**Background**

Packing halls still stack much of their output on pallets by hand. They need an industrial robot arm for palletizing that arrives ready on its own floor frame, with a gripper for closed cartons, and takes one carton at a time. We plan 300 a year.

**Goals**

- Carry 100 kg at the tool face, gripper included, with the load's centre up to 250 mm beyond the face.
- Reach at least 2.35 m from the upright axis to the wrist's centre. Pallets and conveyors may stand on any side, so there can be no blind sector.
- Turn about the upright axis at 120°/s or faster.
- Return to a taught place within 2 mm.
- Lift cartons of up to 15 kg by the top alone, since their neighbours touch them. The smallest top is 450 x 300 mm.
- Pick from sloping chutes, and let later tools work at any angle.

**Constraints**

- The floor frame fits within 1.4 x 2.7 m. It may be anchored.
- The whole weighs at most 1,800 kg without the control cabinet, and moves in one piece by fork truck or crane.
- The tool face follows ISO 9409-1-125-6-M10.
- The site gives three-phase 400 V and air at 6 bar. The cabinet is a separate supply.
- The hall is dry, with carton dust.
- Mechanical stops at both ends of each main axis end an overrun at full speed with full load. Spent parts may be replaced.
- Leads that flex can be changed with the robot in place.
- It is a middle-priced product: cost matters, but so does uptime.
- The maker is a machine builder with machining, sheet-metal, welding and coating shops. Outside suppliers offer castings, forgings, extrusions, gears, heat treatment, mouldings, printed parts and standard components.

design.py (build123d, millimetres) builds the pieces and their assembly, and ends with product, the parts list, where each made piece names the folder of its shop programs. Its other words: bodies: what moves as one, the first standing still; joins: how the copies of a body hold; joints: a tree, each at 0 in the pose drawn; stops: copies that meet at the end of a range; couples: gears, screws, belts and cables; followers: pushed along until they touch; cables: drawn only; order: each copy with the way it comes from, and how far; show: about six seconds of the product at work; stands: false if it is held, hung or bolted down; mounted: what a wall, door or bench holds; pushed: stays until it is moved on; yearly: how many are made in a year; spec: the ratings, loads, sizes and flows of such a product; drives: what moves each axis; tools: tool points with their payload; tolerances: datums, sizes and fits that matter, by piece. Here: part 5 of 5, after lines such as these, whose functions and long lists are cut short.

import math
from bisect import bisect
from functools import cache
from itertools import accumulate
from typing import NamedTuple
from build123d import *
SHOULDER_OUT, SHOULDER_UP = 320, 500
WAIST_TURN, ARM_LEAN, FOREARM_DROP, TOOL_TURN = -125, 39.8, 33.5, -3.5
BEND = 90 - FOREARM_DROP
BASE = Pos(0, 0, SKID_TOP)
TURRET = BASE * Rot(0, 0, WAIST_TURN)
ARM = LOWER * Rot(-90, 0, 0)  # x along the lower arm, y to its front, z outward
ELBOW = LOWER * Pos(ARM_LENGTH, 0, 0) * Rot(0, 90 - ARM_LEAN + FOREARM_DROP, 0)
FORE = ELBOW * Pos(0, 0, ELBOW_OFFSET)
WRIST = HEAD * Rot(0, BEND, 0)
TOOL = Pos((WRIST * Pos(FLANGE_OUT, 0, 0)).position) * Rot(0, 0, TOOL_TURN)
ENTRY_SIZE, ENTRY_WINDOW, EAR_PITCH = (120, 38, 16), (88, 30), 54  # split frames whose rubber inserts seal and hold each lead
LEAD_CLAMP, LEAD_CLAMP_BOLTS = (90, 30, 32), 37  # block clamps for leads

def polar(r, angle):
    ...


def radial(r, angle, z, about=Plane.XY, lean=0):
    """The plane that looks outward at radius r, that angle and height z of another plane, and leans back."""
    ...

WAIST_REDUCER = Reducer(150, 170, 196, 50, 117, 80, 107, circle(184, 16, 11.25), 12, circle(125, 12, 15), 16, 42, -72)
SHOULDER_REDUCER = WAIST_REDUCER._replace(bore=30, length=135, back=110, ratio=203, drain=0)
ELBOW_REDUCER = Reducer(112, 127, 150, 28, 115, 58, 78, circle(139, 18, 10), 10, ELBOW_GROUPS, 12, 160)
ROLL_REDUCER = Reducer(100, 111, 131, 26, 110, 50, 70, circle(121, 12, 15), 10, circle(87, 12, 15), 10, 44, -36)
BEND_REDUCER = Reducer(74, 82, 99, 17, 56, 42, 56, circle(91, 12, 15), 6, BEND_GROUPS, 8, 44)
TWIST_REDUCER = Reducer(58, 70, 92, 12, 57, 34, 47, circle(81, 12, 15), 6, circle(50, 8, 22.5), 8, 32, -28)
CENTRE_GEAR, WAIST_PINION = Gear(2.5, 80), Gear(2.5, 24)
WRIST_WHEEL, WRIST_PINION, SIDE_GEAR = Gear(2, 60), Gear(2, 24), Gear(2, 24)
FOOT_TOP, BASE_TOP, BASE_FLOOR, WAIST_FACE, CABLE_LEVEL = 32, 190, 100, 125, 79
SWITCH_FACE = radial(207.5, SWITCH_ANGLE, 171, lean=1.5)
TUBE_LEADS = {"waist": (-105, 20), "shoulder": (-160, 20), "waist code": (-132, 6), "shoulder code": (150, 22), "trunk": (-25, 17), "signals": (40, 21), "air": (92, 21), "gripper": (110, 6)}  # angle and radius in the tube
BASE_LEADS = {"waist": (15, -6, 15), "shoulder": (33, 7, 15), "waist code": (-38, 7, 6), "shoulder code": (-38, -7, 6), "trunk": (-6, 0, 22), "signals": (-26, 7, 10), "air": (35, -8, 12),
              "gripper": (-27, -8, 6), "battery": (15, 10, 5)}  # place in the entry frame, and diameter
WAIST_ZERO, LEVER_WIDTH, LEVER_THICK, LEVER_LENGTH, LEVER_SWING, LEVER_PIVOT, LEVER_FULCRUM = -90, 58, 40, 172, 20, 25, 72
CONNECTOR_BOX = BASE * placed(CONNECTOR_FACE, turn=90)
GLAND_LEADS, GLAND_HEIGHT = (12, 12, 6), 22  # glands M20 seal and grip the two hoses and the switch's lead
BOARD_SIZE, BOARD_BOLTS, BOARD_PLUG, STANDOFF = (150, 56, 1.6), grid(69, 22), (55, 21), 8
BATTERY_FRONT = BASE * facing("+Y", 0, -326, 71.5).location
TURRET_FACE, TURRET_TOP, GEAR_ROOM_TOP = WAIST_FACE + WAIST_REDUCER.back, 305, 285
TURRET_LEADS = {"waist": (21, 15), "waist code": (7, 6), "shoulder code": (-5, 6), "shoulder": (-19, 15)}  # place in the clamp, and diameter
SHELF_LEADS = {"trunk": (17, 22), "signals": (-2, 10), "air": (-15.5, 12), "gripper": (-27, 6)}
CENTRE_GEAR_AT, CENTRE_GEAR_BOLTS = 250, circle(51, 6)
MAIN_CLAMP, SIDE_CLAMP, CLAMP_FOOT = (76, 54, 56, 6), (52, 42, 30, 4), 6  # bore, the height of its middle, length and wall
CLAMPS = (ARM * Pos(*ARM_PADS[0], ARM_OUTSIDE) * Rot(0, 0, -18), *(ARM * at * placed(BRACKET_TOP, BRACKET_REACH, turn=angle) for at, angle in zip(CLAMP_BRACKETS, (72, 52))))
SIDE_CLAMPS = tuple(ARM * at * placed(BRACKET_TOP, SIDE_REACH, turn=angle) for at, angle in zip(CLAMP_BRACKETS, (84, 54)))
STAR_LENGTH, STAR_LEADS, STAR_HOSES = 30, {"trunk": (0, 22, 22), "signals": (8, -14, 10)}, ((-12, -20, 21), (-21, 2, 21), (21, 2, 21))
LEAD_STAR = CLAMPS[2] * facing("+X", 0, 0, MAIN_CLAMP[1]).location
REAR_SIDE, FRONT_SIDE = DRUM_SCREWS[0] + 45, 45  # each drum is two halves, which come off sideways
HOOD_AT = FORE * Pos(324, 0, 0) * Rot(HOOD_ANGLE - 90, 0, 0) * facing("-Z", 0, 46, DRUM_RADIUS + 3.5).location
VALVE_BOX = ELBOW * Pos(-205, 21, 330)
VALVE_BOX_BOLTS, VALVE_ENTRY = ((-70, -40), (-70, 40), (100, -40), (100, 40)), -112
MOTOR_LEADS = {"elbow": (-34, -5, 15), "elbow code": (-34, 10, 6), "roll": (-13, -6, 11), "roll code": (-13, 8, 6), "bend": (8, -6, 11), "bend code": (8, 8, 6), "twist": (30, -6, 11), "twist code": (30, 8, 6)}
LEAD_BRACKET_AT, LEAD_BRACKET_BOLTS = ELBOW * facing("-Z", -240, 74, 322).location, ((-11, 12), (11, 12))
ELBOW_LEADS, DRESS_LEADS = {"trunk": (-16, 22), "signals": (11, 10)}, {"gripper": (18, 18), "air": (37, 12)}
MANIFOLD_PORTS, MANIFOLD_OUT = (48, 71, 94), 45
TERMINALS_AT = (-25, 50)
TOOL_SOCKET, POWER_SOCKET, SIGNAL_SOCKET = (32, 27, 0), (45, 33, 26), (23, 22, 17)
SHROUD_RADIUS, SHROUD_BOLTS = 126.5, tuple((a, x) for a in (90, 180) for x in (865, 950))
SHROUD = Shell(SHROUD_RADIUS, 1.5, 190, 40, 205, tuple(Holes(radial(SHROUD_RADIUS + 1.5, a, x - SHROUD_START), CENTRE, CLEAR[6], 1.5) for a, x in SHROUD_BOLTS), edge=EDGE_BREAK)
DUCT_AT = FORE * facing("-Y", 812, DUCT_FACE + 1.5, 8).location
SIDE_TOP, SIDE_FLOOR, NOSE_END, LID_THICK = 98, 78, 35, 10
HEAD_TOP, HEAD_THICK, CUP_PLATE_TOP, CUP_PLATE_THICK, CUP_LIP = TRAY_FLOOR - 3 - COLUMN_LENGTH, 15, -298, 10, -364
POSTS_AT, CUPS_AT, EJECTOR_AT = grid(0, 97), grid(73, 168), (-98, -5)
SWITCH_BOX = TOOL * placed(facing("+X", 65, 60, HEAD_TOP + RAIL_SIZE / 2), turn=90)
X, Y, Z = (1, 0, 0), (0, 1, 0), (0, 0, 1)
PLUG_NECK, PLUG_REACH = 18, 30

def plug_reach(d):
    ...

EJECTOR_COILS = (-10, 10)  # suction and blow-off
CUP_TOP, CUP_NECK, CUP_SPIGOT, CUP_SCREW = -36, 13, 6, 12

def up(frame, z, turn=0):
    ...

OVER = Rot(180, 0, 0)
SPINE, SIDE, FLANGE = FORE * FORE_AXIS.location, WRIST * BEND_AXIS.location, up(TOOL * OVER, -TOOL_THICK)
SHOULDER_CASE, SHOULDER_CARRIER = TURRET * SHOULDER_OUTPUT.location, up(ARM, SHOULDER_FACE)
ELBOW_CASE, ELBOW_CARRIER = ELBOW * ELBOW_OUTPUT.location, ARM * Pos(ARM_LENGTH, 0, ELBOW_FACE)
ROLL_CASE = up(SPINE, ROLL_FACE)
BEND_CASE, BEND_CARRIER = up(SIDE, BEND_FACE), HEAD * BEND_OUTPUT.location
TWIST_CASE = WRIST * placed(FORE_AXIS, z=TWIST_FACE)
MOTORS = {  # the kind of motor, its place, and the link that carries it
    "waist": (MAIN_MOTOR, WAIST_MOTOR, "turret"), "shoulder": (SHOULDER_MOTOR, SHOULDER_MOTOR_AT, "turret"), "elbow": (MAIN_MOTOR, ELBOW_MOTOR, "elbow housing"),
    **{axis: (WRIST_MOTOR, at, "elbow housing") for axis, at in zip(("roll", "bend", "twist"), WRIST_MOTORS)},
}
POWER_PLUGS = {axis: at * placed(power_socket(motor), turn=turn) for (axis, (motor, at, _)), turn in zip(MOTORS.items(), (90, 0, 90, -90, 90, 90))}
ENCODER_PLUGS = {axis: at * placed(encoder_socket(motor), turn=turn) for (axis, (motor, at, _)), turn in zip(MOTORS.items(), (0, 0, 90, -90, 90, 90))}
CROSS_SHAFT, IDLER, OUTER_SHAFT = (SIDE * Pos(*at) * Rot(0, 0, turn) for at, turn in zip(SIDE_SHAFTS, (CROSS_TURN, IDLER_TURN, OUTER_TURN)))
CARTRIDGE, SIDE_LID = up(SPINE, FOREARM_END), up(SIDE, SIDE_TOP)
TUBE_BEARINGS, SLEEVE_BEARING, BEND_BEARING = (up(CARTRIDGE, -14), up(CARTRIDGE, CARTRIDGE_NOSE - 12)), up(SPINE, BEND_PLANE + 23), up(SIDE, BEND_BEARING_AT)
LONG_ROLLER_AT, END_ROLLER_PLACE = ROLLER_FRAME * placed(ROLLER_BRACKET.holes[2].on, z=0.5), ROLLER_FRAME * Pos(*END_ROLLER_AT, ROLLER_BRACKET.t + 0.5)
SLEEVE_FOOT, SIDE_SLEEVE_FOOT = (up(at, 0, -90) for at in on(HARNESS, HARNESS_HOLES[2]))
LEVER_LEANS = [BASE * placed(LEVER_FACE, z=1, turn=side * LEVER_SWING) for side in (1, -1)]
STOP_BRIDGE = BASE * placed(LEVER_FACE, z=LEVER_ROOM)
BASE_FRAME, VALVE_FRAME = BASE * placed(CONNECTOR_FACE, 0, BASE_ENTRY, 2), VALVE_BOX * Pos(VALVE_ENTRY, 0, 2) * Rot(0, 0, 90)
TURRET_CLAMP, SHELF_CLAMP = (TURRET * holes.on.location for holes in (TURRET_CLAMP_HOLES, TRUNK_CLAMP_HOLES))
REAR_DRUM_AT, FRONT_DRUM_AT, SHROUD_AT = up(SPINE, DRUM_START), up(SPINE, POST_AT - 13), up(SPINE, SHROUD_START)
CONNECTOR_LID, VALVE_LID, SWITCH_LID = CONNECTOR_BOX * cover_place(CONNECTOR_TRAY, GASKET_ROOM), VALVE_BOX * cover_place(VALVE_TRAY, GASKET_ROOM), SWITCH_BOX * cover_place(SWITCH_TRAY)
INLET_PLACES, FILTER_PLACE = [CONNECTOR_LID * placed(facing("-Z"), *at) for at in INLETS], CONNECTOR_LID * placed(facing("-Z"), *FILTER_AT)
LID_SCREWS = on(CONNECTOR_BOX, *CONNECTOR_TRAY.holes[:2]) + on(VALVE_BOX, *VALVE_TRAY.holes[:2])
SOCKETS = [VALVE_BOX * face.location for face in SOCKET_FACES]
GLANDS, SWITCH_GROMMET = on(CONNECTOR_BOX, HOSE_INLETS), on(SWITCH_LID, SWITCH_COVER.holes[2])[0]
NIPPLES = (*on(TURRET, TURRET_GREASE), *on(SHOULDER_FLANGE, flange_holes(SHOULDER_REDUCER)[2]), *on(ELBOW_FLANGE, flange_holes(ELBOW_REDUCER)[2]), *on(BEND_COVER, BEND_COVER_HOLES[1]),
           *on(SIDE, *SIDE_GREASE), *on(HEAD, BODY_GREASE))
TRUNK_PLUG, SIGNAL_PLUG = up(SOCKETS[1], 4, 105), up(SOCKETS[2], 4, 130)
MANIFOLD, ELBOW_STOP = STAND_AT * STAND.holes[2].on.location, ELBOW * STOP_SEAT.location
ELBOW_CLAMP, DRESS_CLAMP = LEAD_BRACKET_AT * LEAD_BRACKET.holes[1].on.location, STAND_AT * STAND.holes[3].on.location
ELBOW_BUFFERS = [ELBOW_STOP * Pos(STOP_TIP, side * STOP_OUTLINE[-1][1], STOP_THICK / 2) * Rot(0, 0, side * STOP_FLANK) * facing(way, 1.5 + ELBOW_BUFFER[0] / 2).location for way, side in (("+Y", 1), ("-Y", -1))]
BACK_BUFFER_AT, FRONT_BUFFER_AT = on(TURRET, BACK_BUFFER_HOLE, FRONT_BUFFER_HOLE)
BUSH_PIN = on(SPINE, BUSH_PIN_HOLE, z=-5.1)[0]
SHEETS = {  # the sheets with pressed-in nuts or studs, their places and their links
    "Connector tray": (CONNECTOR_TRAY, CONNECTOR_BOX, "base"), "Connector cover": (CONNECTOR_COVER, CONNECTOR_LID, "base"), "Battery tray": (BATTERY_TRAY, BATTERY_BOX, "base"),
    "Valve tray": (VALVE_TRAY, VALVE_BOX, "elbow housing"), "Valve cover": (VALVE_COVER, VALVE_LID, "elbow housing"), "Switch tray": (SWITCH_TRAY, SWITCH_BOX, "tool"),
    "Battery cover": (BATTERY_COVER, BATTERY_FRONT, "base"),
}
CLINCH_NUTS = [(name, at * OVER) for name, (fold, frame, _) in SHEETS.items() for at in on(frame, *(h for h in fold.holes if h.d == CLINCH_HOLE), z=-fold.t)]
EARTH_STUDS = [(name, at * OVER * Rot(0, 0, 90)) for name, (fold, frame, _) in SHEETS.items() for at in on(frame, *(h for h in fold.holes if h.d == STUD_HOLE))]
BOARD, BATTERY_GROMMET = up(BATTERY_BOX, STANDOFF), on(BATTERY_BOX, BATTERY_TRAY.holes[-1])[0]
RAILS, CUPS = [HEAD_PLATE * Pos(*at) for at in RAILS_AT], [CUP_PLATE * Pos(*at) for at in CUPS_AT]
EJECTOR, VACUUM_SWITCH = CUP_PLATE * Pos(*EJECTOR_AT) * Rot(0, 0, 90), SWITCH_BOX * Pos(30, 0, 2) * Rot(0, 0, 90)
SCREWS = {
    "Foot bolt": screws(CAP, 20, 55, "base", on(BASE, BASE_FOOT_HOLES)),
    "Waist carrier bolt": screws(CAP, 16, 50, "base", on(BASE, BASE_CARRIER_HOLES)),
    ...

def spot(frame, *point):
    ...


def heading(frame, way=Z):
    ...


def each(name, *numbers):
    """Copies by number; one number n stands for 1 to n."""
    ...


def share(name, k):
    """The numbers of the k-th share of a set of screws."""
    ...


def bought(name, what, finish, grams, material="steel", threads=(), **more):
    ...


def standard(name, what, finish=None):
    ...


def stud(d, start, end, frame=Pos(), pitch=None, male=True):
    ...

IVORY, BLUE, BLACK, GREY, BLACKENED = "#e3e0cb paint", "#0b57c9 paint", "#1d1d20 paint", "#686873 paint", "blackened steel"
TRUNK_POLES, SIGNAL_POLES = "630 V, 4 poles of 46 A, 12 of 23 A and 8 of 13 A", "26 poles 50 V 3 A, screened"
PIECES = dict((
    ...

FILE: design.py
    *(bought(name, f"cable gland M20 x 1.5, IP68, with O-ring and strain relief, for {grips} mm", "nickel", 35, "brass C360", stud(20, 0, -8, pitch=1.5)) for name, grips in (("Hose gland", "8 to 13"), ("Lead gland", "5 to 9"))),
    bought("Gland nut", "gland lock nut M20 x 1.5", "nickel", 7, "brass C360", stud(20, 0, 4, pitch=1.5, male=False)),
    bought("Power inlet", "keyed modular heavy-duty connector 630 V with earth, 3 poles of 70 A, 6 of 40 A and 21 of 20 A, with hood", "#55565a paint", 620, "aluminium A380"),
    bought("Signal inlet", "keyed modular heavy-duty connector 50 V 4 A, screened, with an air contact, with hood", "#55565a paint", 300, "aluminium A380"), bought("Air filter", "air filter and regulator 10 bar", "white plastic", 450, "PC"),
    bought("Terminal block", "plug-in terminal block 630 V 41 A", "grey plastic", 260, "PA6"),
    bought("Round socket", "keyed round panel socket, 19 poles", "nickel", 110, "zinc"),
    *(bought(name, f"keyed round panel socket M{d}, {poles}", "nickel", grams, "zinc", stud(d, 6, 16, pitch=1)) for name, d, poles, grams in (
        ("Trunk socket", POWER_SOCKET[0], TRUNK_POLES, 170), ("Signal socket", SIGNAL_SOCKET[0], SIGNAL_POLES, 55))),
    bought("Ejector", "vacuum ejector 200 l/min with silencer, check valve, and solenoid valves for suction and for blow-off, 24 V 2 W each", "black plastic", 450, "PA6-GF30"), bought("Vacuum switch", "vacuum switch 24 V", "black plastic", 70, "PBT-GF30"),
    bought("Cup stem", "suction cup holder M14", "nickel", 70, "brass C360", stud(14, 20, -CUP_PLATE_THICK) + stud(8, 0, CUP_SCREW + 3, Pos(0, 0, CUP_TOP - CUP_NECK), male=False)),
    bought("Cup screw", "hollow suction cup screw M8, head 24", "nickel", 14, "brass C360", stud(8, 0, CUP_SCREW)), bought("Suction cup", "bellows suction cup 85", "black rubber", 30, "rubber NBR"),
    *(standard(name, f"{s.standard} M{s.d}x{s.length}", BLACKENED) for name, s in SCREWS.items()),
))

MOTOR_COPIES = {"waist": ("Main", 1), "shoulder": ("Shoulder", 1), "elbow": ("Main", 2), "roll": ("Wrist", 1), "bend": ("Wrist", 2), "twist": ("Wrist", 3)}


def motor_part(axis, part):
    kind, k = MOTOR_COPIES[axis]
    return f"{kind} motor {part}-{k}"


def motor_shell(axis):
    kind, k = MOTOR_COPIES[axis]
    return [*(motor_part(axis, part) for part in ("stator", "brake", "encoder")), *each(f"{kind} motor bearing", 2 * k - 1, 2 * k)]


def plugs(axis):
    k = list(MOTORS).index(axis) + 1
    return [f"Main power plug-{k}" if k < 4 else f"Wrist power plug-{k - 3}", f"Encoder plug-{k}"]


def motor_o_ring(axis):
    k = list(MOTORS).index(axis) + 1
    return f"Main motor O-ring-{k}" if k < 4 else f"Wrist motor O-ring-{k - 3}"


def reducer_shell(name):
    return [f"{name} reducer case-1", f"{name} reducer seal-1", *each(f"{name} reducer bearing", 2)]


def ones(*names):
    return [f"{name}-1" for name in names]


BODIES = {
    "base": [],
    "turret": [*ones("Turret", "Stop pin", "Tube seal", "Overtravel dog", "Shoulder motor flange", "Shoulder O-ring", "Back buffer", "Front buffer", "Turret lead clamp", "Shelf lead clamp", "Harness bracket", "Guide wheel", "Sleeve foot", "Side sleeve foot"),
               *each("Grease nipple", 4), *reducer_shell("Waist"), *reducer_shell("Shoulder")],
    "lower arm": [*ones("Lower arm", "Lead star", "Shoulder reducer carrier", "Elbow reducer carrier"), *each("Clamp bracket", 2), *each("Sleeve clamp", 3), *each("Side sleeve clamp", 2)],
    "elbow housing": [*ones("Elbow housing", "Elbow motor flange", "Elbow O-ring", "Elbow stop", "Rear drum", "Rear drum back", "Hose hood", "Box stand", "Water manifold", "Valve tray", "Valve cover"),
                      *ones("Valve gasket", "Valve entry frame", "Round socket", "Trunk socket", "Signal socket", "Trunk plug", "Signal plug", "Lead bracket", "Elbow lead clamp", "Dress lead clamp"),
                      *each("Lid screw", 5, 6, 7, 8), *each("Elbow buffer", 2), *each("Stop dowel", 2), *each("Terminal block", 2), *each("Grease nipple", 5, 6), *reducer_shell("Elbow"), *reducer_shell("Roll")],
    "forearm": [*ones("Forearm", "Roll reducer carrier", "Front drum", "Front drum back", "Shroud", "Hose duct", "Hose guide", "Bearing cartridge", "Circlip", "Wrist body", "Bend reducer carrier", "Bend bearing outer ring"),
                *ones("Roll shaft seal", "Wrist shaft seal", "Bend shaft seal", "Wrist pin"), "Grease nipple-11", *each("Drum band", 2), *each("Tube bearing outer ring", 2)],

    "bend housing": [*ones("Bend housing", "Bend cover", "Bend bearing inner ring", "Seal sleeve", "Side case", "Side lid", "Roller bracket", "Long roller nut", "End roller nut"), *each("Grease nipple", 7, 8, 9, 10),
                     *each("Lid dowel", 2), *each("Side shim", 3), *each("Side bearing outer ring", 4), *each("Nose bearing outer ring", 2), *reducer_shell("Bend"), *reducer_shell("Twist")],
    "tool": [*ones("Tool flange", "Twist reducer carrier", "Tool dowel", "Tool adapter", "Tray floor", "Tray rim", "Rim edging", "Tray grommet", "Column", "Head plate", "Cup plate", "Ejector", "Switch tray", "Switch cover", "Vacuum switch", "Grommet"),
             *each("Rail", 2), *each("Rivet nut", 2), *each("Post", 2), *each("Cup stem", 4), *each("Cup stem nut", 4), *each("Suction cup", 4), *each("Cup screw", 4)],
    "stop lever": ones("Stop lever"),
    "waist sleeve": ones("Waist reducer input", "Centre gear"),
    "waist rotor": ones("Waist pinion", "Waist pinion washer"), "shoulder rotor": ones("Shoulder reducer input"), "elbow rotor": ones("Elbow reducer input"),
    **{f"{axis} rotor": [f"{axis.title()} pinion-1", f"Pinion washer-{k + 1}"] for k, axis in enumerate(("roll", "bend", "twist"))},
    "roll sleeve": ones("Roll reducer input", "Roll wheel", "Sleeve bearing outer ring"),
    "drive tube": [*ones("Drive tube", "Bend wheel", "Bend mitre gear", "Steady bush", "Bush pin", "Sleeve bearing inner ring"), *each("Tube circlip", 3), *each("Needle bearing", 4), *each("Tube bearing inner ring", 2), *each("Spacer ring", 2)],
    "bend input": ["Bend reducer input-1", "Bend mitre gear-2"],
    "drive shaft": [*ones("Drive shaft", "Twist wheel", "Twist mitre gear"), *each("Thrust washer", 2)],
    "cross shaft": ["Gear shaft-1", "Twist mitre gear-2", "Nose bearing inner ring-1", "Side bearing inner ring-2"],
    "idler": ["Idler gear-1", *each("Side bearing inner ring", 1, 3)],
    "outer shaft": ["Gear shaft-2", "Twist mitre gear-3", "Nose bearing inner ring-2", "Side bearing inner ring-4"],
    "twist input": ["Twist reducer input-1", "Twist mitre gear-4"],
    "long roller": ones("Long roller"), "end roller": ones("End roller"),
}
for axis, (_, _, link) in MOTORS.items():
    BODIES[link] += [*motor_shell(axis), *plugs(axis), motor_o_ring(axis)]
    BODIES[f"{axis} rotor"].append(motor_part(axis, "rotor"))
PRESSED = [(f"{kind}-{k + 1}", sheet, at) for kind, found in (("Clinch nut", CLINCH_NUTS), ("Earth stud", EARTH_STUDS)) for k, (sheet, at) in enumerate(found)]
for copy, sheet, _ in PRESSED:
    BODIES[SHEETS[sheet][2]] += [copy.replace("stud", part) for part in ("stud", "lug", "nut")] if "stud" in copy else [copy]
for name, screw in SCREWS.items():
    for k, body in enumerate(screw.bodies):
        BODIES[body] += [f"{name}-{i + 1}" for i in share(name, k)]

# Screws are set with medium thread lock, which also seals those whose holes open into a grease room. The faces of reducers, cable tube, side case and lids get liquid gasket.
# Each shaft is located at one place only: the 6805 and the 6909 slide in their seats, and the side shafts keep 0.1 under their shims.
JOINS = [
    *([copy, f"{sheet}-1", "press"] for copy, sheet, _ in PRESSED), *([copy, "Elbow stop-1", "glue"] for copy in each("Elbow buffer", 2)), *([copy, "Base-1", "glue"] for copy in each("Waist buffer", 2)),
    *([f"{name} gasket-1", f"{name} cover-1", "glue"] for name in ("Connector", "Valve")),
    *([copy, "Skid plate-1", "weld"] for copy in each("Skid pad", 6) + each("Fork pocket", 4)),
    ["Hose hood-1", "Rear drum-1", "weld"], ["Tray rim-1", "Tray floor-1", "weld"], ["Rim edging-1", "Tray rim-1", "glue"], ["Seal sleeve-1", "Side case-1", "glue"],
    *([copy, seat, "press"] for copies, seat in (
        (ones("Foot dowel", "Foot diamond pin"), "Skid plate-1"), (each("Standoff", 4), "Battery tray-1"), (ones("Tube seal", "Stop pin"), "Turret-1"), (each("Lid dowel", 2), "Side case-1"), (ones("Tool dowel"), "Tool flange-1"),
        (ones("Tube guard"), "Cable tube-1"), (ones("Lead star"), "Sleeve clamp-3"), (each("Stop dowel", 2), "Elbow housing-1"), (each("Rivet nut", 2), "Rail-2"),
        (ones("Roll shaft seal"), "Roll reducer carrier-1"), (ones("Wrist shaft seal"), "Bearing cartridge-1"), (ones("Wrist pin"), "Forearm-1"),
        (ones("Sleeve bearing outer ring"), "Roll reducer input-1"), (each("Tube bearing outer ring", 2), "Bearing cartridge-1"), (ones("Bend bearing outer ring", "Bend shaft seal"), "Wrist body-1"),
        ([*ones("Bend wheel", "Bush pin", "Sleeve bearing inner ring"), *each("Needle bearing", 4), *each("Tube bearing inner ring", 2)], "Drive tube-1"),
        ([*ones("Bend bearing inner ring", "Side bearing outer ring"), *each("Nose bearing outer ring", 2)], "Side case-1"), (each("Side bearing outer ring", 2, 3, 4), "Side lid-1"),
        *(([copy for copy in BODIES[shaft] if "inner ring" in copy], BODIES[shaft][0]) for shaft in ("cross shaft", "idler", "outer shaft")),
    ) for copy in copies),
]


def hinge(name, link, frame, moves=None, span=None):
    return {"name": name, "type": "hinge", "on": link, "moves": moves or name, "at": spot(frame), "axis": heading(frame), **({"range": [round(v, 1) for v in span]} if span else {})}


ELBOW_POSE = FOREARM_DROP - ARM_LEAN
JOINTS = [
    hinge("waist", "base", up(BASE, WAIST_FACE), "turret", (WAIST_ZERO - WAIST_TURN - 180, WAIST_ZERO - WAIST_TURN + 180)),
    hinge("shoulder", "turret", SHOULDER_CASE, "lower arm", (-90 - ARM_LEAN, 155 - ARM_LEAN)),
    hinge("elbow", "lower arm", ELBOW_CASE, "elbow housing", (-185 - ELBOW_POSE, 160 - ELBOW_POSE)),
    hinge("roll", "elbow housing", ROLL_CASE, "forearm", (-205, 205)),
    hinge("bend", "forearm", SIDE, "bend housing", (-120 - BEND, 120 - BEND)),
    hinge("twist", "bend housing", TWIST_CASE, "tool", (-180, 180)),
    *(hinge(f"{axis} rotor", link, at * OVER if axis == "waist" else at) for axis, (_, at, link) in MOTORS.items()),
    hinge("waist sleeve", "turret", up(TURRET, CENTRE_GEAR_AT)), hinge("roll sleeve", "elbow housing", SLEEVE_BEARING),
    hinge("drive tube", "forearm", CARTRIDGE), hinge("drive shaft", "forearm", CARTRIDGE), hinge("bend input", "forearm", BEND_CARRIER),
    *(hinge(name, "bend housing", up(at, SIDE_FLOOR)) for name, at in (("cross shaft", CROSS_SHAFT), ("idler", IDLER), ("outer shaft", OUTER_SHAFT))),
    hinge("twist input", "bend housing", TWIST_CASE), hinge("long roller", "bend housing", LONG_ROLLER_AT), hinge("end roller", "bend housing", END_ROLLER_PLACE),
    hinge("stop lever", "base", LEVER_LEANS[0], span=(-2 * LEVER_SWING, 0)),
]


def geared(follows, drive, ratio, *between):
    return {"follows": follows, "drive": drive, "ratio": ratio, "between": list(between)}


def reduced(follows, name, ratio, output):
    return {**geared(follows, name.lower(), ratio, f"{name} reducer input-1", f"{name} reducer {output}-1"), "unit": True}


# The wrist is a differential: the bend motor turns by the sum of roll and bend, the twist motor by the sum of all three wrist axes, and the controller makes up for it.
WRIST_STAGE = -WRIST_WHEEL.teeth / WRIST_PINION.teeth
COUPLES = [
    reduced("waist sleeve", "Waist", -WAIST_REDUCER.ratio, "carrier"), geared("waist rotor", "waist sleeve", -CENTRE_GEAR.teeth / WAIST_PINION.teeth, "Waist pinion-1", "Centre gear-1"),
    reduced("shoulder rotor", "Shoulder", SHOULDER_REDUCER.ratio, "carrier"), reduced("elbow rotor", "Elbow", -ELBOW_REDUCER.ratio, "carrier"),
    reduced("roll sleeve", "Roll", ROLL_REDUCER.ratio, "carrier"), geared("roll rotor", "roll sleeve", WRIST_STAGE, "Roll pinion-1", "Roll wheel-1"),
    reduced("bend input", "Bend", -BEND_REDUCER.ratio, "case"), geared("drive tube", "bend input", -1, "Bend mitre gear-1", "Bend mitre gear-2"),
    geared("bend rotor", "drive tube", WRIST_STAGE, "Bend pinion-1", "Bend wheel-1"),
    reduced("twist input", "Twist", TWIST_REDUCER.ratio, "carrier"), geared("outer shaft", "twist input", -1, "Twist mitre gear-3", "Twist mitre gear-4"),
    geared("idler", "outer shaft", -1, "Idler gear-1", "Gear shaft-2"), geared("cross shaft", "idler", -1, "Gear shaft-1", "Idler gear-1"),
    geared("drive shaft", "cross shaft", 1, "Twist mitre gear-1", "Twist mitre gear-2"), geared("twist rotor", "drive shaft", WRIST_STAGE, "Twist pinion-1", "Twist wheel-1"),
]
DRIVES = [{"joint": axis, "by": [motor_part(axis, "stator"), motor_part(axis, "rotor")], "rated": rated, "peak": peak, "speed": speed, "brake": True, **coupled} for axis, rated, peak, speed, coupled in (
    ("waist", 2500, 6250, 140, {}), ("shoulder", 6900, 17000, 110, {}), ("elbow", 3000, 7500, 130, {}),
    ("roll", 560, 1400, 175, {}), ("bend", 550, 1400, 175, {"with": "roll"}), ("twist", 370, 950, 255, {"with": "bend"}))]


def put(copies, frame=None, travel=0):
    """A step of the assembly. The copies come along the frame's z; a negative travel brings them from below."""
    step = {"put": [copies] if isinstance(copies, str) else list(copies)}
    return {**step, "from": heading(frame, (0, 0, math.copysign(1, travel))), "travel": abs(travel)} if travel else step


def group(name, frame, travel, *steps):
    return {"group": name, "steps": list(steps)}, put(f"@{name}", frame, travel)


def fasten(name, k=0):
    """The steps that drive a share of a set of screws, one for each direction."""
    screw, ways = SCREWS[name], {}
    for i in share(name, k):
        ways.setdefault(tuple(round(v, 3) for v in heading(screw.places[i])), []).append(i)
    return [put([f"{name}-{i + 1}" for i in found], screw.places[found[0]], screw.length + 2) for found in ways.values()]


def fasten_lid(first):
    return [put(each("Lid screw", k + 1, k + 2), LID_SCREWS[k], 12) for k in (first, first + 2)]


def fasten_round(name, hub, out):
    """Screws of a circle that come in from the side, and then along their holes."""
    screw = SCREWS[name]
    for k, at in enumerate(screw.places):
        axis, side = Vector(heading(at)), at.position - hub.position
        yield {"put": [f"{name}-{k + 1}"], "path": [[round(v, 3) for v in move] for move in (axis * (screw.length + 2), (side - axis * side.dot(axis)).normalized() * out)]}


def clinched(name, frame, travel, *steps):
    """A sheet whose nuts and earth stud are pressed in on the bench."""
    mouth = Vector(heading(SHEETS[name][1]))
    pressed = [{"put": [copy], "path": [[5 * v for v in heading(at)], list(120 * mouth)]} if abs(mouth.dot(Vector(heading(at)))) < 0.5 else put(copy, at, -15 if "stud" in copy else 5)
               for copy, sheet, at in PRESSED if sheet == name]
    earthed = [put(f"Earth {part}-{k + 1}", at, 12) for k, (sheet, at) in enumerate(EARTH_STUDS) if sheet == name for part in ("lug", "nut")]
    return group(name.lower(), frame, travel, put(f"{name}-1"), *pressed, *earthed, *steps)


def sideways(angle):
    return SPINE * radial(0, angle, 0).location


def reducer_unit(name):
    return [*reducer_shell(name), f"{name} reducer carrier-1", f"{name} reducer input-1"]


def motor_unit(axis):
    return [*motor_shell(axis), motor_part(axis, "rotor")]


def bearing(name, *numbers):
    return [f"{name} {ring_name} ring-{k}" for k in numbers for ring_name in ("inner", "outer")]


def main_drive(name, case, k):
    """A reducer with its motor flange and motor, built on the bench and slid into its housing."""
    return (*group(f"{name} drive", case, 480,
                   put(reducer_unit(name)), *group(f"{name} flange", case, -20, put(f"{name} motor flange-1"), put(f"{name} O-ring-1", case, 12)), *fasten("Motor flange screw", k),
                   put(each("Grease nipple", 2 * k + 3, 2 * k + 4), case, -10), put(motor_o_ring(name.lower()), case, -10), put(motor_unit(name.lower()), case, -70), *fasten("Main motor bolt", k + 1)),
            *fasten(f"{name} case bolt"))


def wrist_motor(axis, k):
    return (put(motor_o_ring(axis), SPINE, -10),
            *group(f"{axis} motor", SPINE, -85, put(motor_unit(axis)), put(f"{axis.title()} pinion-1", SPINE, 70), put(f"Pinion washer-{k + 1}", SPINE, 5), *fasten("Pinion screw", k)), *fasten("Wrist motor screw", k))


def side_shaft(name, k):
    """A gear shaft with its 6902. It is pressed into its 6202 over a sleeve that backs the inner ring through the nose, and then takes its mitre gear."""
    return (*group(name, SIDE, 90, put(f"Gear shaft-{k}"), put(bearing("Side bearing", 2 * k), SIDE, 10)), put(f"Twist mitre gear-{k + 1}", SIDE, -25), *fasten("Twist mitre set screw", k))


ORDER = [
    put(each("Skid pad", 6)), put("Skid plate-1", BASE, 50), put(each("Fork pocket", 4), BASE, 50), put(each("Skid eye bolt", 4), BASE, 35), put(ones("Foot dowel", "Foot diamond pin"), BASE, 20),
    *group("waist", BASE, 60,
           put("Turret-1"), put("Stop pin-1", BASE, -60),
           *group("waist reducer", BASE, -80, put(reducer_unit("Waist")), *fasten("Grease plug"), put("Centre gear-1", BASE, 20), *fasten("Centre gear screw")), put("Overtravel dog-1", BASE, -90), *fasten("Waist case bolt"),
           *group("base", BASE, -90, put("Base-1"), put(each("Base eye bolt", 4), BASE, 30)), *fasten("Waist carrier bolt"), put("Cable tube-1", BASE, -320), *fasten("Cable tube screw"),
           put("Tube seal-1", BASE, 25), put("Tube guard-1", BASE, 20)),
    *fasten_round("Foot bolt", BASE, 240), put(each("Grease nipple", 2), BASE, 10),
    *(put(f"Waist buffer-{k + 1}", STOP_BRIDGE, 45) for k in range(2)), put("Stop lever-1", STOP_BRIDGE, 45), put("Stop bridge-1", STOP_BRIDGE, 20), put("Lever pivot-1", STOP_BRIDGE, 95), *fasten("Stop bridge screw"),
    put("Back buffer-1", BACK_BUFFER_AT, 25), put("Front buffer-1", FRONT_BUFFER_AT, 25), put("Turret lead clamp-1", TURRET_CLAMP, 15), put("Shelf lead clamp-1", SHELF_CLAMP, 15),
    *fasten("Turret clamp screw"), put(motor_o_ring("waist"), BASE, 10),
    *group("waist motor", BASE, 80, put(motor_unit("waist")), put("Waist pinion-1", BASE, -60), put("Waist pinion washer-1", BASE, -5), *fasten("Waist pinion screw")), *fasten("Main motor bolt"),
    *main_drive("Shoulder", SHOULDER_CASE, 0),
    put("Lower arm-1", ARM, 140), *fasten("Shoulder carrier bolt"), *fasten("Grease plug", 4), *fasten("Grease plug", 5),
    *group("elbow", ARM, -80, put("Elbow housing-1"), *main_drive("Elbow", ELBOW_CASE, 1), put(each("Stop dowel", 2), ARM, 35),
           *group("elbow stop", ARM, 35, put("Elbow stop-1"), *(put(f"Elbow buffer-{k + 1}", at, 5) for k, at in enumerate(ELBOW_BUFFERS))), *fasten("Elbow stop screw")), *fasten("Elbow carrier bolt"),
    *group("forearm", SPINE, 280,
           put("Forearm-1"), put("Wrist pin-1", SPINE, 12),
           *group("roll reducer", SPINE, -30, put(reducer_unit("Roll")), *fasten("Grease plug", 3), put("Roll shaft seal-1", SPINE, 12), put("Roll wheel-1", SPINE, -25), *fasten("Roll wheel set screw")), *fasten_round("Roll carrier bolt", SPINE, 120),
           # Tube and cartridge are joined on the bench. A thin sleeve over the tube's grooves guards the lips of the seals as they pass.
           *group("drive tube", SPINE, 820,
                  put("Drive tube-1"), put("Steady bush-1", SPINE, -530), put("Bush pin-1", BUSH_PIN, 8),
                  *(put(f"Needle bearing-{k}", SPINE, travel) for k, travel in ((2, -56), (1, -20), (3, 56), (4, 20))), put("Tube circlip-2", SPINE, 210),
                  *group("cartridge", SPINE, 215, put("Bearing cartridge-1"), put("Wrist shaft seal-1", SPINE, -30), put(bearing("Tube bearing", 1), SPINE, -22), put("Circlip-1", SPINE, -10), put(bearing("Tube bearing", 2), SPINE, 15)),
                  put("Spacer ring-2", SPINE, 25), put("Bend mitre gear-1", SPINE, 25), *fasten("Bend mitre set screw")),
           put("Tube circlip-1", SPINE, -35), put(bearing("Sleeve bearing", 1), SPINE, -35), put("Spacer ring-1", SPINE, -28), put("Bend wheel-1", SPINE, -25), put("Tube circlip-3", SPINE, -10),
           *group("drive shaft", SPINE, 1030, put("Drive shaft-1"), put("Thrust washer-2", SPINE, 25), put("Twist mitre gear-1", SPINE, 25), *fasten("Twist mitre set screw")),
           put("Thrust washer-1", SPINE, -30), put("Twist wheel-1", SPINE, -28), *fasten("Twist wheel set screw")),
    *fasten_round("Roll case bolt", SPINE, 60), *fasten("Grease plug", 6), *fasten("Grease plug", 7),
    *wrist_motor("roll", 0), *wrist_motor("bend", 1), *wrist_motor("twist", 2),
    put("Wrist body-1", SPINE, 220), *fasten_round("Wrist foot bolt", SPINE, 150), put(bearing("Bend bearing", 1), SIDE, 25), put("Bend shaft seal-1", SIDE, 12),
    {"put": ["Bend housing-1"], "path": [[19 * v for v in heading(WRIST, (0, -1, 0))], [220 * v for v in heading(WRIST, X)]]},
    *group("bend reducer", SIDE, -110, put(reducer_unit("Bend")), put("Bend mitre gear-2", SIDE, 30), *fasten("Bend mitre set screw", 1)), *fasten("Bend carrier screw"),
    put("Bend cover-1", SIDE, -15), put(each("Grease nipple", 7, 8), SIDE, -10), put("Grease nipple-11", SIDE, -10), *fasten("Grease plug", 2),
    *group("twist reducer", TWIST_CASE, 60, put(reducer_unit("Twist")), *fasten("Grease plug", 1), put("Twist mitre gear-4", TWIST_CASE, -25), *fasten("Twist mitre set screw", 3)), *fasten("Twist case screw"),
    # Each gear takes its 6902s on the bench, pressed by their inner rings over an anvil; the outer rings are then pushed into case and lid by hand.
    *group("side case", SIDE, 70,
           put("Side case-1"), put("Seal sleeve-1", SIDE, -30), put(bearing("Nose bearing", 1, 2), SIDE, 70), *(put(f"Grease nipple-{k}", NIPPLES[k - 1], 10) for k in (9, 10)),
           *side_shaft("cross shaft", 1), *side_shaft("outer shaft", 2),
           *group("idler", SIDE, 35, put("Idler gear-1"), put(bearing("Side bearing", 1), SIDE, -10), put(bearing("Side bearing", 3), SIDE, 10))),
    # The reducer's case is drawn tight last, so that the housing settles on the 6909 within the play of the pilots.
    *fasten("Side case screw"), *fasten("Bend case screw"), put(each("Lid dowel", 2), SIDE, 15),
    *group("side lid", SIDE, 15, put("Side lid-1"), put(each("Side shim", 3), SIDE, -10)), *fasten("Side lid screw"),
    put("Tool flange-1", FLANGE, 15), *fasten("Tool flange screw"),

    put("Roller bracket-1", SIDE, 15), *fasten("Roller bracket screw"),
    put("Long roller-1", SIDE, 100), *fasten("Long roller axle"), put("Long roller nut-1", LONG_ROLLER_AT, -20), put("End roller-1", SIDE, 15), *fasten("End roller axle"), put("End roller nut-1", SIDE, -15),
    *group("rear drum", sideways(REAR_SIDE), 160, put("Rear drum-1"), put("Hose hood-1", HOOD_AT, -30)), put("Rear drum back-1", sideways(REAR_SIDE), -160), *fasten("Rear drum screw"),
    *(put(copy, sideways(FRONT_SIDE), side * 160) for copy, side in zip((*ones("Front drum", "Front drum back"), *each("Drum band", 2)), (1, -1, 1, -1))), *fasten("Front drum screw"),
    put("Shroud-1", sideways(122), 120), *fasten("Shroud screw"), put("Hose duct-1", DUCT_AT, -60), *fasten("Duct screw"),
    put("Hose guide-1", FORE, -20), *fasten("Hose guide screw"),
    *(put(plugs(axis), at, -15) for axis, (_, at, _) in MOTORS.items()),
    put("Box stand-1", SPINE, -30), *fasten("Box stand screw"), put("Water manifold-1", MANIFOLD, 15), *fasten("Manifold screw"),
    put("Lead bracket-1", LEAD_BRACKET_AT, 15), *fasten("Lead bracket screw"), put(ones("Elbow lead clamp", "Dress lead clamp"), ARM, 15), *fasten("Elbow clamp screw"),
    *clinched("Valve tray", ELBOW, 20), *fasten("Valve tray screw"), put("Valve entry frame-1", ELBOW, 100), *fasten("Valve entry screw"),
    put(each("Terminal block", 2), ELBOW, 100), *fasten("Unit screw"), *fasten("Unit screw", 1), put("Round socket-1", SPINE, 15), *fasten("Socket screw"),
    put(ones("Trunk socket", "Signal socket"), ARM, 15), *fasten("Socket screw", 1), *fasten("Socket screw", 2), put(ones("Trunk plug", "Signal plug"), ARM, 15),
    *clinched("Valve cover", ELBOW, 25, put("Valve gasket-1", VALVE_LID, 25)), *fasten_lid(4),
    put(each("Clamp bracket", 2), ARM, 70), *fasten("Clamp bracket screw"), put(each("Sleeve clamp", 3) + each("Side sleeve clamp", 2), ARM, 15), *fasten("Sleeve clamp screw"), put("Lead star-1", LEAD_STAR, 50),
    put("Harness bracket-1", ARM, 20), *fasten("Harness bracket bolt"), put(ones("Guide wheel", "Sleeve foot", "Side sleeve foot"), ARM, 15), *fasten("Guide wheel screw"), *fasten("Sleeve foot screw"),
    put("Overtravel switch-1", BASE * SWITCH_FACE.location, 15), *fasten("Overtravel switch screw"),
    *clinched("Connector tray", CONNECTOR_BOX, 20, put([*each("Hose gland", 2), "Lead gland-1"], GLANDS[0], 10), put(each("Gland nut", 3), GLANDS[0], -8)),
    *fasten("Connector tray screw"), put("Base entry frame-1", CONNECTOR_BOX, 80), *fasten("Base entry screw"),
    *clinched("Connector cover", CONNECTOR_BOX, 25, put("Connector gasket-1", CONNECTOR_LID, 25)), *fasten_lid(0),
    put(ones("Power inlet", "Signal inlet", "Air filter"), CONNECTOR_BOX, 15), *fasten("Inlet screw"),
    *clinched("Battery tray", BASE, 20, put("Battery grommet-1", BATTERY_GROMMET, 10), put(each("Standoff", 4), BASE, -10), put("Battery board-1", BASE, 20), *fasten("Board screw")), *fasten("Battery tray screw"),
    *clinched("Battery cover", BATTERY_FRONT, -105), *fasten("Battery cover screw"),

    put("Tool dowel-1", TOOL, -15), put("Tool adapter-1", TOOL, -15), *fasten("Adapter bolt"),
    *group("hose tray", TOOL, -70, put("Tray floor-1"), put("Tray rim-1", TOOL, 15), put("Rim edging-1", TOOL, 15), put("Tray grommet-1", TOOL, 80)), put("Column-1", TOOL, -15),
    *group("gripper head", TOOL, -50,
           put("Head plate-1"), put(each("Post", 2), TOOL, -15), *fasten("Post screw"), put(each("Rail", 2), TOOL, 15), *fasten("Rail screw"), put(each("Rivet nut", 2), SWITCH_BOX, 15),
           *clinched("Switch tray", SWITCH_BOX, 15), *fasten("Switch tray screw"), put("Vacuum switch-1", SWITCH_BOX, 60), *fasten("Unit screw", 2),
           put("Switch cover-1", SWITCH_BOX, 60), *fasten("Cover screw"), put("Grommet-1", SWITCH_GROMMET, 10)), *fasten("Column screw"),
    *group("cup plate", TOOL, -70, put("Cup plate-1"), put("Ejector-1", TOOL, 15), *fasten("Ejector screw"), put(each("Cup stem", 4), TOOL, -50), put(each("Cup stem nut", 4), TOOL, 40),
           put(each("Suction cup", 4), TOOL, -15), put(each("Cup screw", 4), TOOL, -25)), *fasten("Post screw", 1),
]


def way(body, frame, *points):
    return [(body, (frame * Pos(*point)).position) for point in points]


def cable(d, finish, *ways):
    """A cable through the points of its ways; at each it heads between its two legs, closer to the shorter one."""
    stops = [stop for points in ways for stop in points]
    legs = [(b[1] - a[1]).normalized() for a, b in zip(stops, stops[1:])]
    weights = [1 / (b[1] - a[1]).length for a, b in zip(stops, stops[1:])]
    heads = [legs[0], *((a * u + b * v).normalized() for a, b, u, v in zip(legs, legs[1:], weights, weights[1:])), legs[-1]]
    return {"d": d, "finish": finish, "through": [[body, [round(v, 1) for v in at], [round(v, 3) for v in head]] for (body, at), head in zip(stops, heads)]}


def shifted(points, x, y, z):
    return [(a + x, b + y, c + z) for a, b, c in points]


def from_inlet(k, x, y=0):
    return way("base", INLET_PLACES[k], (x, y, 0), (x, y, -5))


def through_base(lead):
    x, y, _ = BASE_LEADS[lead]
    return way("base", BASE_FRAME, (x, y, ENTRY_SIZE[2] + 3), (x, y, -2), (x, y, -34))


def up_the_tube(lead):
    angle, r = TUBE_LEADS[lead]
    x, y = polar(r, angle)
    return (way("base", BASE, (x / 2 - 125, y / 2 - BASE_LEADS[lead][0] / 2, 52 - x / 2), (x - 62, y, 28 - x / 2), (x - 17, y, 46 - x / 3), (x, y, BASE_FLOOR - 10), (x, y, BASE_FLOOR + 10))
            + way("turret", TURRET, *((*polar(r, angle - WAIST_TURN), TURRET_TOP + z) for z in (-5, 13))))


def gripped(body, clamp, leads, lead, sense=1):
    return way(body, clamp, *((leads[lead][0], sense * y, LEAD_CLAMP[2] / 2) for y in (17, -17)))


def to_turret(lead, inlet, *points):
    """From an inlet up the tube and through the clamp on the turret."""
    d, held = TURRET_LEADS[lead][1], gripped("turret", TURRET_CLAMP, TURRET_LEADS, lead)
    return cable(d, RUBBER, inlet, through_base(lead), up_the_tube(lead), held, way("turret", TURRET, *points), to_plug(lead.split()[0], d > 6))


def to_plug(axis, power=True):
    motor, _, link = MOTORS[axis]
    height = PLUG_NECK + (motor.plug if power else 12) / 2
    return way(link, (POWER_PLUGS if power else ENCODER_PLUGS)[axis], (PLUG_REACH + 6, 0, height), (PLUG_REACH, 0, height))


def in_clamp(clamp, size=MAIN_CLAMP, frame=ARM):
    return [tuple((frame.inverse() * clamp * Pos(x, 0, size[1])).position) for x in (-26, 26)]


def in_main_sleeve(across, high, start=0):
    """Up the main sleeve beside its middle, and through the star."""
    run = way("lower arm", ARM, *shifted(MAIN_RUN[start:], 0, across, high))
    return run[:-3] + way("lower arm", LEAD_STAR, *((across, high, z) for z in (-26, 26))) + run[-1:]


def to_motor(lead, *points):
    """From a terminal block through the entry frame, which holds it."""
    y, back, d = MOTOR_LEADS[lead]
    x, power = VALVE_ENTRY - back, d > 6
    start = ((TERMINALS_AT[0] - 24, y, 44), (-78, y, 50)) if power else ((TERMINALS_AT[1] - 10, y, 47), (TERMINALS_AT[1] - 30, y, 66), (-85, y, 68))
    return cable(d, RUBBER, way("elbow housing", VALVE_BOX, *start, (x, y, 21), (x, y, -4), (x + 22, y, -52 - back)), way("elbow housing", ELBOW, *points), to_plug(lead.split()[0], power))


def tie(body, frame, r, start=0, end=350):
    return cable(3, RUBBER, way(body, frame, *((*polar(r + 1.5, start + (end - start) * k / 8), 0) for k in range(9))))


def sleeve_tie(run, k, share, d):
    a, b = Vector(run[k]), Vector(run[k + 1])
    return tie("lower arm", ARM * Plane(a + (b - a) * share, z_dir=b - a).location, d / 2)


def round_forearm(points, out):
    return [(*polar(r + out, angle), along) for r, angle, along in points]


def earth_lead(k, *ways):
    sheet, at = EARTH_STUDS[k]
    return cable(4, "#b4c832 plastic", *ways, way(SHEETS[sheet][2], at, (28, 0, 7), (18, 0, 5)))


MAIN_RUN = [(10, 5, 332), (150, 2, 328), *in_clamp(CLAMPS[0]), (430, -66, 345), (540, -136, 358), *in_clamp(CLAMPS[1]), (822, -172, 328), (900, -238, 322), (1035, -165, 298), *in_clamp(CLAMPS[2]), (1296, -26, 282)]
SIDE_RUN = [(-50, -170, 303), (143, -152, 300), (330, -125, 298), (580, -74, 300), *in_clamp(SIDE_CLAMPS[0], SIDE_CLAMP), (950, -42, 296), *in_clamp(SIDE_CLAMPS[1], SIDE_CLAMP), (1200, 36, 272), (1305, 52, 272)]
MAIN_FOOT = [*in_clamp(SLEEVE_FOOT, frame=TURRET), (285, 338, 399)]
SIDE_FOOT = [*in_clamp(SIDE_SLEEVE_FOOT, SIDE_CLAMP, TURRET), (12, 318, 350), (-28, 278, 413), (-58, 270, 470)]
UNDER_BRACKET = [(32, 258, 298), (28, 270, 258), (25, 298, 224), (25, 336, 250), *SIDE_FOOT[1:]]
# Behind the elbow the trunks hang in a loop: 0.95 m of each lie between the star and the clamp under the box, and the elbow's range needs 0.65 at most
TRUNK_LOOP = [(-75, 215, 230), (-154, 164, 120), (-202, 104, -4), (-284, 40, -12), (-336, 50, 84), (-308, 94, 150)]
# The gripper's lead, in its sleeve, and the air hose cross the elbow in loops too: 0.9 and 0.8 m lie between the last holder and their clamp, and the range needs 0.6 and 0.5
DRESS_LOOP = [(78, 260, 256), (60, 210, 280), (26, 162, 256), (-20, 154, 202), (-74, 178, 146), (-148, 180, 116), (-202, 164, 140), (-214, 136, 204), (-158, 116, 274), (-98, 110, 320)]
HOSE_LOOP = [(64, 296, 200), (36, 240, 220), (-10, 190, 196), (-76, 196, 146), (-144, 202, 116), (-186, 186, 136), (-190, 154, 194), (-140, 132, 256), (-94, 110, 302)]
# Inside the rear drum the hose turns back on itself; this bend rolls round at half the forearm's speed
DRUM_RUN = [(170, 48, 210), (155, 57, 295), (132, 72, 340), (126, 100, 343), (126, 135, 342), (126, 170, 346), (126, 190, 383)]
FOREARM_RUN = [(126, 170, 420), (126, 135, 424), (125, 100, 424), (124, 68, 428), (124, 50, 462), (130, 46, 510), (149, 47, 565), (137, 40, 663)]
DUCT_RUN = [(116, 73, 789), (116, 73, 906), (116, 73, 1000), (116, 36, 1072)]
ELBOW_RUN = [(40, 112, 334), (128, 114, 332), (200, 120, 332)]
OVER_ELBOW = way("elbow housing", ELBOW, *DRESS_LOOP) + gripped("elbow housing", DRESS_CLAMP, DRESS_LEADS, "gripper") + way("elbow housing", ELBOW, *ELBOW_RUN)
WRIST_RUN, TRAY_RUN = [(-62, 98, -112), (26, 92, -120), (100, 95, -149), (168, 100, -196)], [(185, 10, 28), (130, 55, 24), (50, 112, 16), (-70, 120, -25), (-155, 10, -62), (-100, -135, -74), (40, -165, -66)]
RUBBER, FOIL, HOSE = "black rubber", "#b7b9cf plastic", "#1347cc plastic"


def trunk(lead, inlet, aside, plug, size):
    """From the connector box up the tube and the main sleeve to a socket of the box over the elbow. It is gripped on the turret's shelf, on the lower arm and under the box."""
    across, high, d = STAR_LEADS[lead]
    rise, to_foot = [(22, 45, 378), (52, 112, 356), (62, 156, 319)], [(93, 288, 318), (135, 335, 286), (185, 349, 264), (230, 349, 260), (277, 349, 279), (294, 346, 326), MAIN_FOOT[-1]]
    over_shelf = (way("turret", TURRET, *shifted(rise, aside, 0, 0)) + gripped("turret", SHELF_CLAMP, SHELF_LEADS, lead, -1)
                  + way("turret", TURRET, *shifted(to_foot[:1], aside, 0, 0), *shifted(to_foot[1:], 0, aside, 0)))
    return cable(d, "#3a3840 plastic", inlet, through_base(lead), up_the_tube(lead), over_shelf, in_main_sleeve(across, high),
                 way("elbow housing", ELBOW, *shifted(TRUNK_LOOP, 8 - aside, aside - 8, 0)), gripped("elbow housing", ELBOW_CLAMP, ELBOW_LEADS, lead),
                 way("elbow housing", plug, *((plug_reach(size[0]) + out, 0, PLUG_NECK + size[2] / 2) for out in (25, 0))))


def to_gripper(d, finish, aside, *ways):
    """From the elbow through the drums, along the duct and past the rollers into the tray. It slides at the rollers, and draws on the turn that lies spare in the tray."""
    return cable(d, finish, *ways[:-1], way("elbow housing", SPINE, *round_forearm(DRUM_RUN, aside)), way("forearm", SPINE, *round_forearm(FOREARM_RUN, aside), *shifted(DUCT_RUN, -aside, 0, 0)),
                 way("bend housing", WRIST, *shifted(WRIST_RUN, 0, -aside, 0)),
                 way("tool", TOOL, *shifted(TRAY_RUN, 0, 0, -aside), *shifted([(98, -85, -50), (105, -37, -84), (105, -37, -99)], 0, -aside, 0)), ways[-1])


CABLES = [
    to_turret("waist", from_inlet(0, -8, -6), (88, 0, 495), (30, 58, 530), (-40, 68, 534)), to_turret("shoulder", from_inlet(0, 12, -8), (104, -105, 482), (150, -160, 497)),
    to_turret("waist code", from_inlet(1, -18, 4), (90, -30, 515), (30, -6, 560)), to_turret("shoulder code", from_inlet(1, -30, 4), (103, -92, 500), (130, -165, 505), (190, -197, 500)),
    trunk("trunk", from_inlet(0, -29, 2), 8, TRUNK_PLUG, POWER_SOCKET), trunk("signals", from_inlet(1, -8, -2), -12, SIGNAL_PLUG, SIGNAL_SOCKET),
    cable(18, RUBBER, way("elbow housing", SOCKETS[1], (0, 0, 0), (0, 0, -8)), way("elbow housing", VALVE_BOX, (-80, 44, 36), (TERMINALS_AT[0] - 24, 34, 24))),
    cable(8, RUBBER, way("elbow housing", SOCKETS[2], (0, 0, 0), (0, 0, -6)), way("elbow housing", VALVE_BOX, (-16, 56, 46), (18, 48, 64), (TERMINALS_AT[1], 36, 56), (TERMINALS_AT[1] + 2, 34, 47))),
    cable(7, RUBBER, way("elbow housing", SOCKETS[0], (0, 0, 0), (0, 0, -8)), way("elbow housing", VALVE_BOX, (92, 0, 38), (TERMINALS_AT[1] + 24, 0, 30))),

    to_motor("elbow", (-200, -70, 245), (-110, -135, 225), (10, -215, 150), (65, -240, 80)), to_motor("elbow code", (-200, -80, 228), (-30, -245, 130), (0, -270, 65)),
    to_motor("roll", (-160, -20, 258), (-60, -37, 230)), to_motor("roll code", (-170, -36, 240), (-75, -72, 222)),
    to_motor("bend", (-160, 8, 232), (-62, -12, 200)), to_motor("bend code", (-170, -5, 222), (-80, -48, 208)),
    to_motor("twist", (-160, 74, 236), (-62, 88, 200)), to_motor("twist code", (-170, 52, 228), (-76, 52, 208)),
    cable(5, RUBBER, way("base", BOARD, (*BOARD_PLUG, BOARD_SIZE[2]), (*BOARD_PLUG, 18), (28, 16, 39), (0, 38, 39), (0, 46, 39), (0, 92, 39)), way("base", BASE, (-60, -130, 72), (-140, -40, 86)), through_base("battery")[::-1], from_inlet(1, 12)[::-1]),
    cable(GLAND_LEADS[2], RUBBER, way("base", BASE * SWITCH_FACE.location, (-28, 8, 11), (-45, 6, 10)), way("base", GLANDS[2], (0, 0, 40), (0, 0, GLAND_HEIGHT + 2), (0, 0, -10)), way("base", CONNECTOR_BOX, (36, 35, 48)), from_inlet(1, 31)[::-1]),
    *(cable(12, "#1f8a70 plastic", way("base", FILTER_PLACE, (x, -28, 46), (x, -40, 46), (x - 12, -80, 18)), way("base", GLANDS[k], (0, 0, 42), (0, 0, GLAND_HEIGHT + 2), (0, 0, -10)), onward)
      for k, x, onward in ((0, -20, []), (1, 4, way("base", INLET_PLACES[1], (18, -40, -40), (21, -4, -14), (21, 0, 0))))),
    earth_lead(0, from_inlet(0, 34, 8), way("base", CONNECTOR_BOX, (30, 40, 40))), earth_lead(1, from_inlet(0, 34, -8), way("base", CONNECTOR_LID, (28, 12, 30))),
    earth_lead(2, way("elbow housing", VALVE_BOX, (TERMINALS_AT[0], 34, 47), (TERMINALS_AT[0] + 8, 34, 60), (85, 42, 56))), earth_lead(3, way("elbow housing", VALVE_BOX, (TERMINALS_AT[0], -20, 47), (TERMINALS_AT[0] - 4, -30, 64))),
    to_gripper(12, HOSE, 0, way("base", GLANDS[0], (0, 0, -10), (0, 0, -14)), through_base("air"), up_the_tube("air"), way("turret", TURRET, (0, 50, 368), (30, 135, 330)),
               gripped("turret", SHELF_CLAMP, SHELF_LEADS, "air", -1), way("turret", TURRET, *shifted(UNDER_BRACKET, 10, 0, 0)),
               way("lower arm", ARM, *shifted(SIDE_RUN[:2], 0, 6, 10), (330, -98, 328), (467, -52, 305), (578, -52, 330), (690, -46, 364), (816, -44, 362), (937, 2, 325), (1086, 48, 320), (1200, 66, 308)),
               way("elbow housing", ELBOW, *HOSE_LOOP), gripped("elbow housing", DRESS_CLAMP, DRESS_LEADS, "air"), way("elbow housing", ELBOW, (94, 113, 316)),
               way("tool", TOOL, (90, -60, -140), (84, -105, -198), (0, -140, -206), (-85, -112, -245), (-98, -62, -262), (-98, -51, -262))),
    to_gripper(6, RUBBER, 10, from_inlet(1, -24, -5), through_base("gripper"), up_the_tube("gripper"), way("turret", TURRET, (4, 55, 352), (24, 135, 324)),
               gripped("turret", SHELF_CLAMP, SHELF_LEADS, "gripper", -1), way("turret", TURRET, *shifted(UNDER_BRACKET, -4, 0, 0)), way("lower arm", ARM, *SIDE_RUN),
               OVER_ELBOW[:-1], way("tool", TOOL, (102, -52, -140)) + way("tool", SWITCH_GROMMET, (0, 0, 20), (0, 0, 4), (0, 0, -8)) + way("tool", VACUUM_SWITCH, (-44, 0, 26), (-30, 0, 26))),
    *(cable(4, RUBBER, way("tool", VACUUM_SWITCH, (-30, 0, 14 + x / 4), (-42, 6, 16 + x / 4)), way("tool", SWITCH_GROMMET, (x / 4, 4, -8), (x / 4, 4, 4), (x / 4 - 22, 10, 24)), way("tool", TOOL, (30, x / 2 - 45, -222)),
            way("tool", EJECTOR, (x - 26, -62, 48), (x - 26, -38, 44))) for x in EJECTOR_COILS),
    cable(4, HOSE, way("tool", VACUUM_SWITCH, (-30, -8, 20), (-42, -6, 20)), way("tool", SWITCH_GROMMET, (0, -4, -8), (0, -4, 4), (-22, -6, 26)), way("tool", TOOL, (30, -58, -230), (-40, -4, -262), (-77, 12, -266))),
    *(cable(8, RUBBER, way("tool", EJECTOR, (side * (22 - x / 6), 0, 62), (side * (22 - x / 6), 0, 68)), way("tool", TOOL, (-88, side * 58, -206), (x / 2 - 20, side * 142, -204), (x, y, -232)), way("tool", cup, (0, 0, 42), (0, 0, 34)))
      for cup, (x, y) in zip(CUPS, CUPS_AT) for side in (math.copysign(1, y),)),
    cable(72, FOIL, way("turret", TURRET, *MAIN_FOOT), way("lower arm", ARM, *MAIN_RUN[:-2])), cable(72, FOIL, way("lower arm", ARM, *MAIN_RUN[-2:])),
    cable(50, FOIL, way("turret", TURRET, *SIDE_FOOT[3:]), way("lower arm", ARM, *SIDE_RUN)),
    cable(44, RUBBER, way("turret", TURRET, *SIDE_FOOT)),
    cable(DRESS_LEADS["gripper"][1], RUBBER, way("lower arm", ARM, *SIDE_RUN[-3:]), OVER_ELBOW),
    *(cable(20, finish, in_main_sleeve(y, z, -7), way("elbow housing", ELBOW, (y - 70, 211 + z, 330 - 0.8 * port)), way("elbow housing", MANIFOLD, (-62, port, MANIFOLD_OUT + 5), (-40, port, MANIFOLD_OUT)))
      for finish, (y, z, _), port in zip(("#e4dcc6 plastic", "#e4dcc6 plastic", "#3f8f78 plastic"), STAR_HOSES, MANIFOLD_PORTS)),  # spare water hoses: their capped ends lie 0.6 m down the sleeve, and slide in it
    # The tether is tied round the main sleeve on the shoulder's axis, where the arm's swing doesn't stretch it, and runs round the wheel to the sleeve's foot.
    cable(26, "#1d2c4e plastic", way("turret", TURRET, (SHOULDER_OUT + 30, 318, SHOULDER_UP), (440, 300, 455), (470, 306, 385), (448, 306, 318), (385, 312, 300), (316, 338, 300))),
    *(sleeve_tie(SIDE_RUN, k, 0.05, 50) for k in (0, 1, 2, 3)), sleeve_tie(MAIN_RUN, -2, 0.8, 72), tie("forearm", up(SHROUD_AT, 16), SHROUD_RADIUS + SHROUD.t, SHROUD.start, SHROUD.end),  # cable ties
    *(tie("forearm", SPINE * Pos(DUCT_RUN[0][0] - 3.5, DUCT_RUN[0][1] + 2, along), 9.5) for along in (837, 937)),  # they bundle the hose and the gripper's lead
]

product = {
    "name": "Six-axis palletizing robot with suction gripper",
    "yearly": 300,
    "pieces": PIECES,
    "bodies": BODIES,
    "joins": JOINS,
    "joints": JOINTS,
    "couples": COUPLES,
    "followers": [{"joint": "stop lever", "between": ["Stop lever-1", "Stop pin-1"], "pushed": True}],
    "stops": [{"joint": "stop lever", "at": at, "between": ["Stop lever-1", buffer]} for at, buffer in zip((0, -2 * LEVER_SWING), each("Waist buffer", 2))],
    "drives": DRIVES,
    "tools": [{"on": "Tool flange-1", "at": spot(TOOL), "payload_kg": 100}],
    # Supply, from a cabinet that is left out: three-phase 400 V, 11 A, behind a breaker of 16 A, for six servo drives; fused 24 V, 10 A, for brakes, sensors and the valve; 5 V, 1 A, for the encoders.
    # The cabinet's stop button opens the drives' contactors and lets all brakes fall in. Earth comes by the power inlet: to a bare stud in each tray and cover that holds 400 V, from the tray's
    #   bare pad to the base, and by a core of each motor lead to turret and elbow housing. Each lead is drawn as one round bundle
    # Power inlet, motors and brakes: waist (drive of 30 A peak, poles of 40 A) and shoulder (45 A, poles of 70 A) each by a screened lead of 15 with 4 x 4 mm2 and a brake pair;
    #   elbow (9 A, and 30 A for a second; 4 x 4 mm2, poles of 40 and 46 A), roll, bend and twist (5 A and 15 A each; 4 x 1.5 mm2, poles of 20 and 23 A) by the trunk of 22 to terminal block 1,
    #   and on by a lead of 15 or 11 to each motor's plug. Each brake takes 1 A at most.
    # Signal inlet: waist and shoulder encoders by leads of 6; the other four by the trunk of 10 to terminal block 2;
    #   the switch that warns of the end of the waist's turn (input) by a lead of 6; the vacuum switch (input) and the ejector's suction and blow-off valves (two outputs, 0.1 A each) by the gripper's lead of 6;
    #   the spare tool lines from terminal block 2 to the front socket.
    # Backup rail, 3.4 V, 0.5 mA: from two fused cells on the battery board by a lead of 5 to the encoder lines at the signal inlet.
    # Air, 6 bar: from the signal inlet by a green hose to the filter, by the other and the blue hose to the ejector; its vacuum by four black hoses to the cups and by a tube of 4 to the switch.
    #   To let go, the blow-off valve lets air in on the cups' side of the check valve.
    # The leads through the waist are robot cable for 360 degrees a metre; between the entry frame and the two clamps on the turret 0.6 m or more of each take the 180 degrees.
    # They are laid finished, and changed with the robot in place: from above, the inlet's modules first, down the tube and out by the base's window; the split frame then closes round them.
    "cables": CABLES,
    "order": ORDER,
    "show": [
        {"move": {"shoulder": -22, "elbow": 0, "bend": 22}, "seconds": 1},
        {"move": {"waist": 35, "roll": 25, "twist": -90}, "seconds": 1},
        {"move": {"waist": 68, "roll": 0, "twist": -180}, "seconds": 1},
        {"move": {"shoulder": -8, "elbow": 12, "bend": -4}, "seconds": 1},
        {"move": {"shoulder": -24, "elbow": 8, "bend": 16}, "seconds": 0.7},
        {"move": {"waist": 0, "twist": 0}, "seconds": 1.2},
        {"move": {"shoulder": 0, "elbow": 0, "bend": 0}, "seconds": 0.8},
    ],
    "tolerances": {"together": [["Side case", "Side lid"], ["Elbow housing", "Elbow stop"]]},
    "stands": False,
    "mounted": each("Skid pad", 2, 3, 5, 6),  # on floor anchors; the two front pads only stand on the floor
    "spec": {"grams": 1555000, "volts": 400},
}
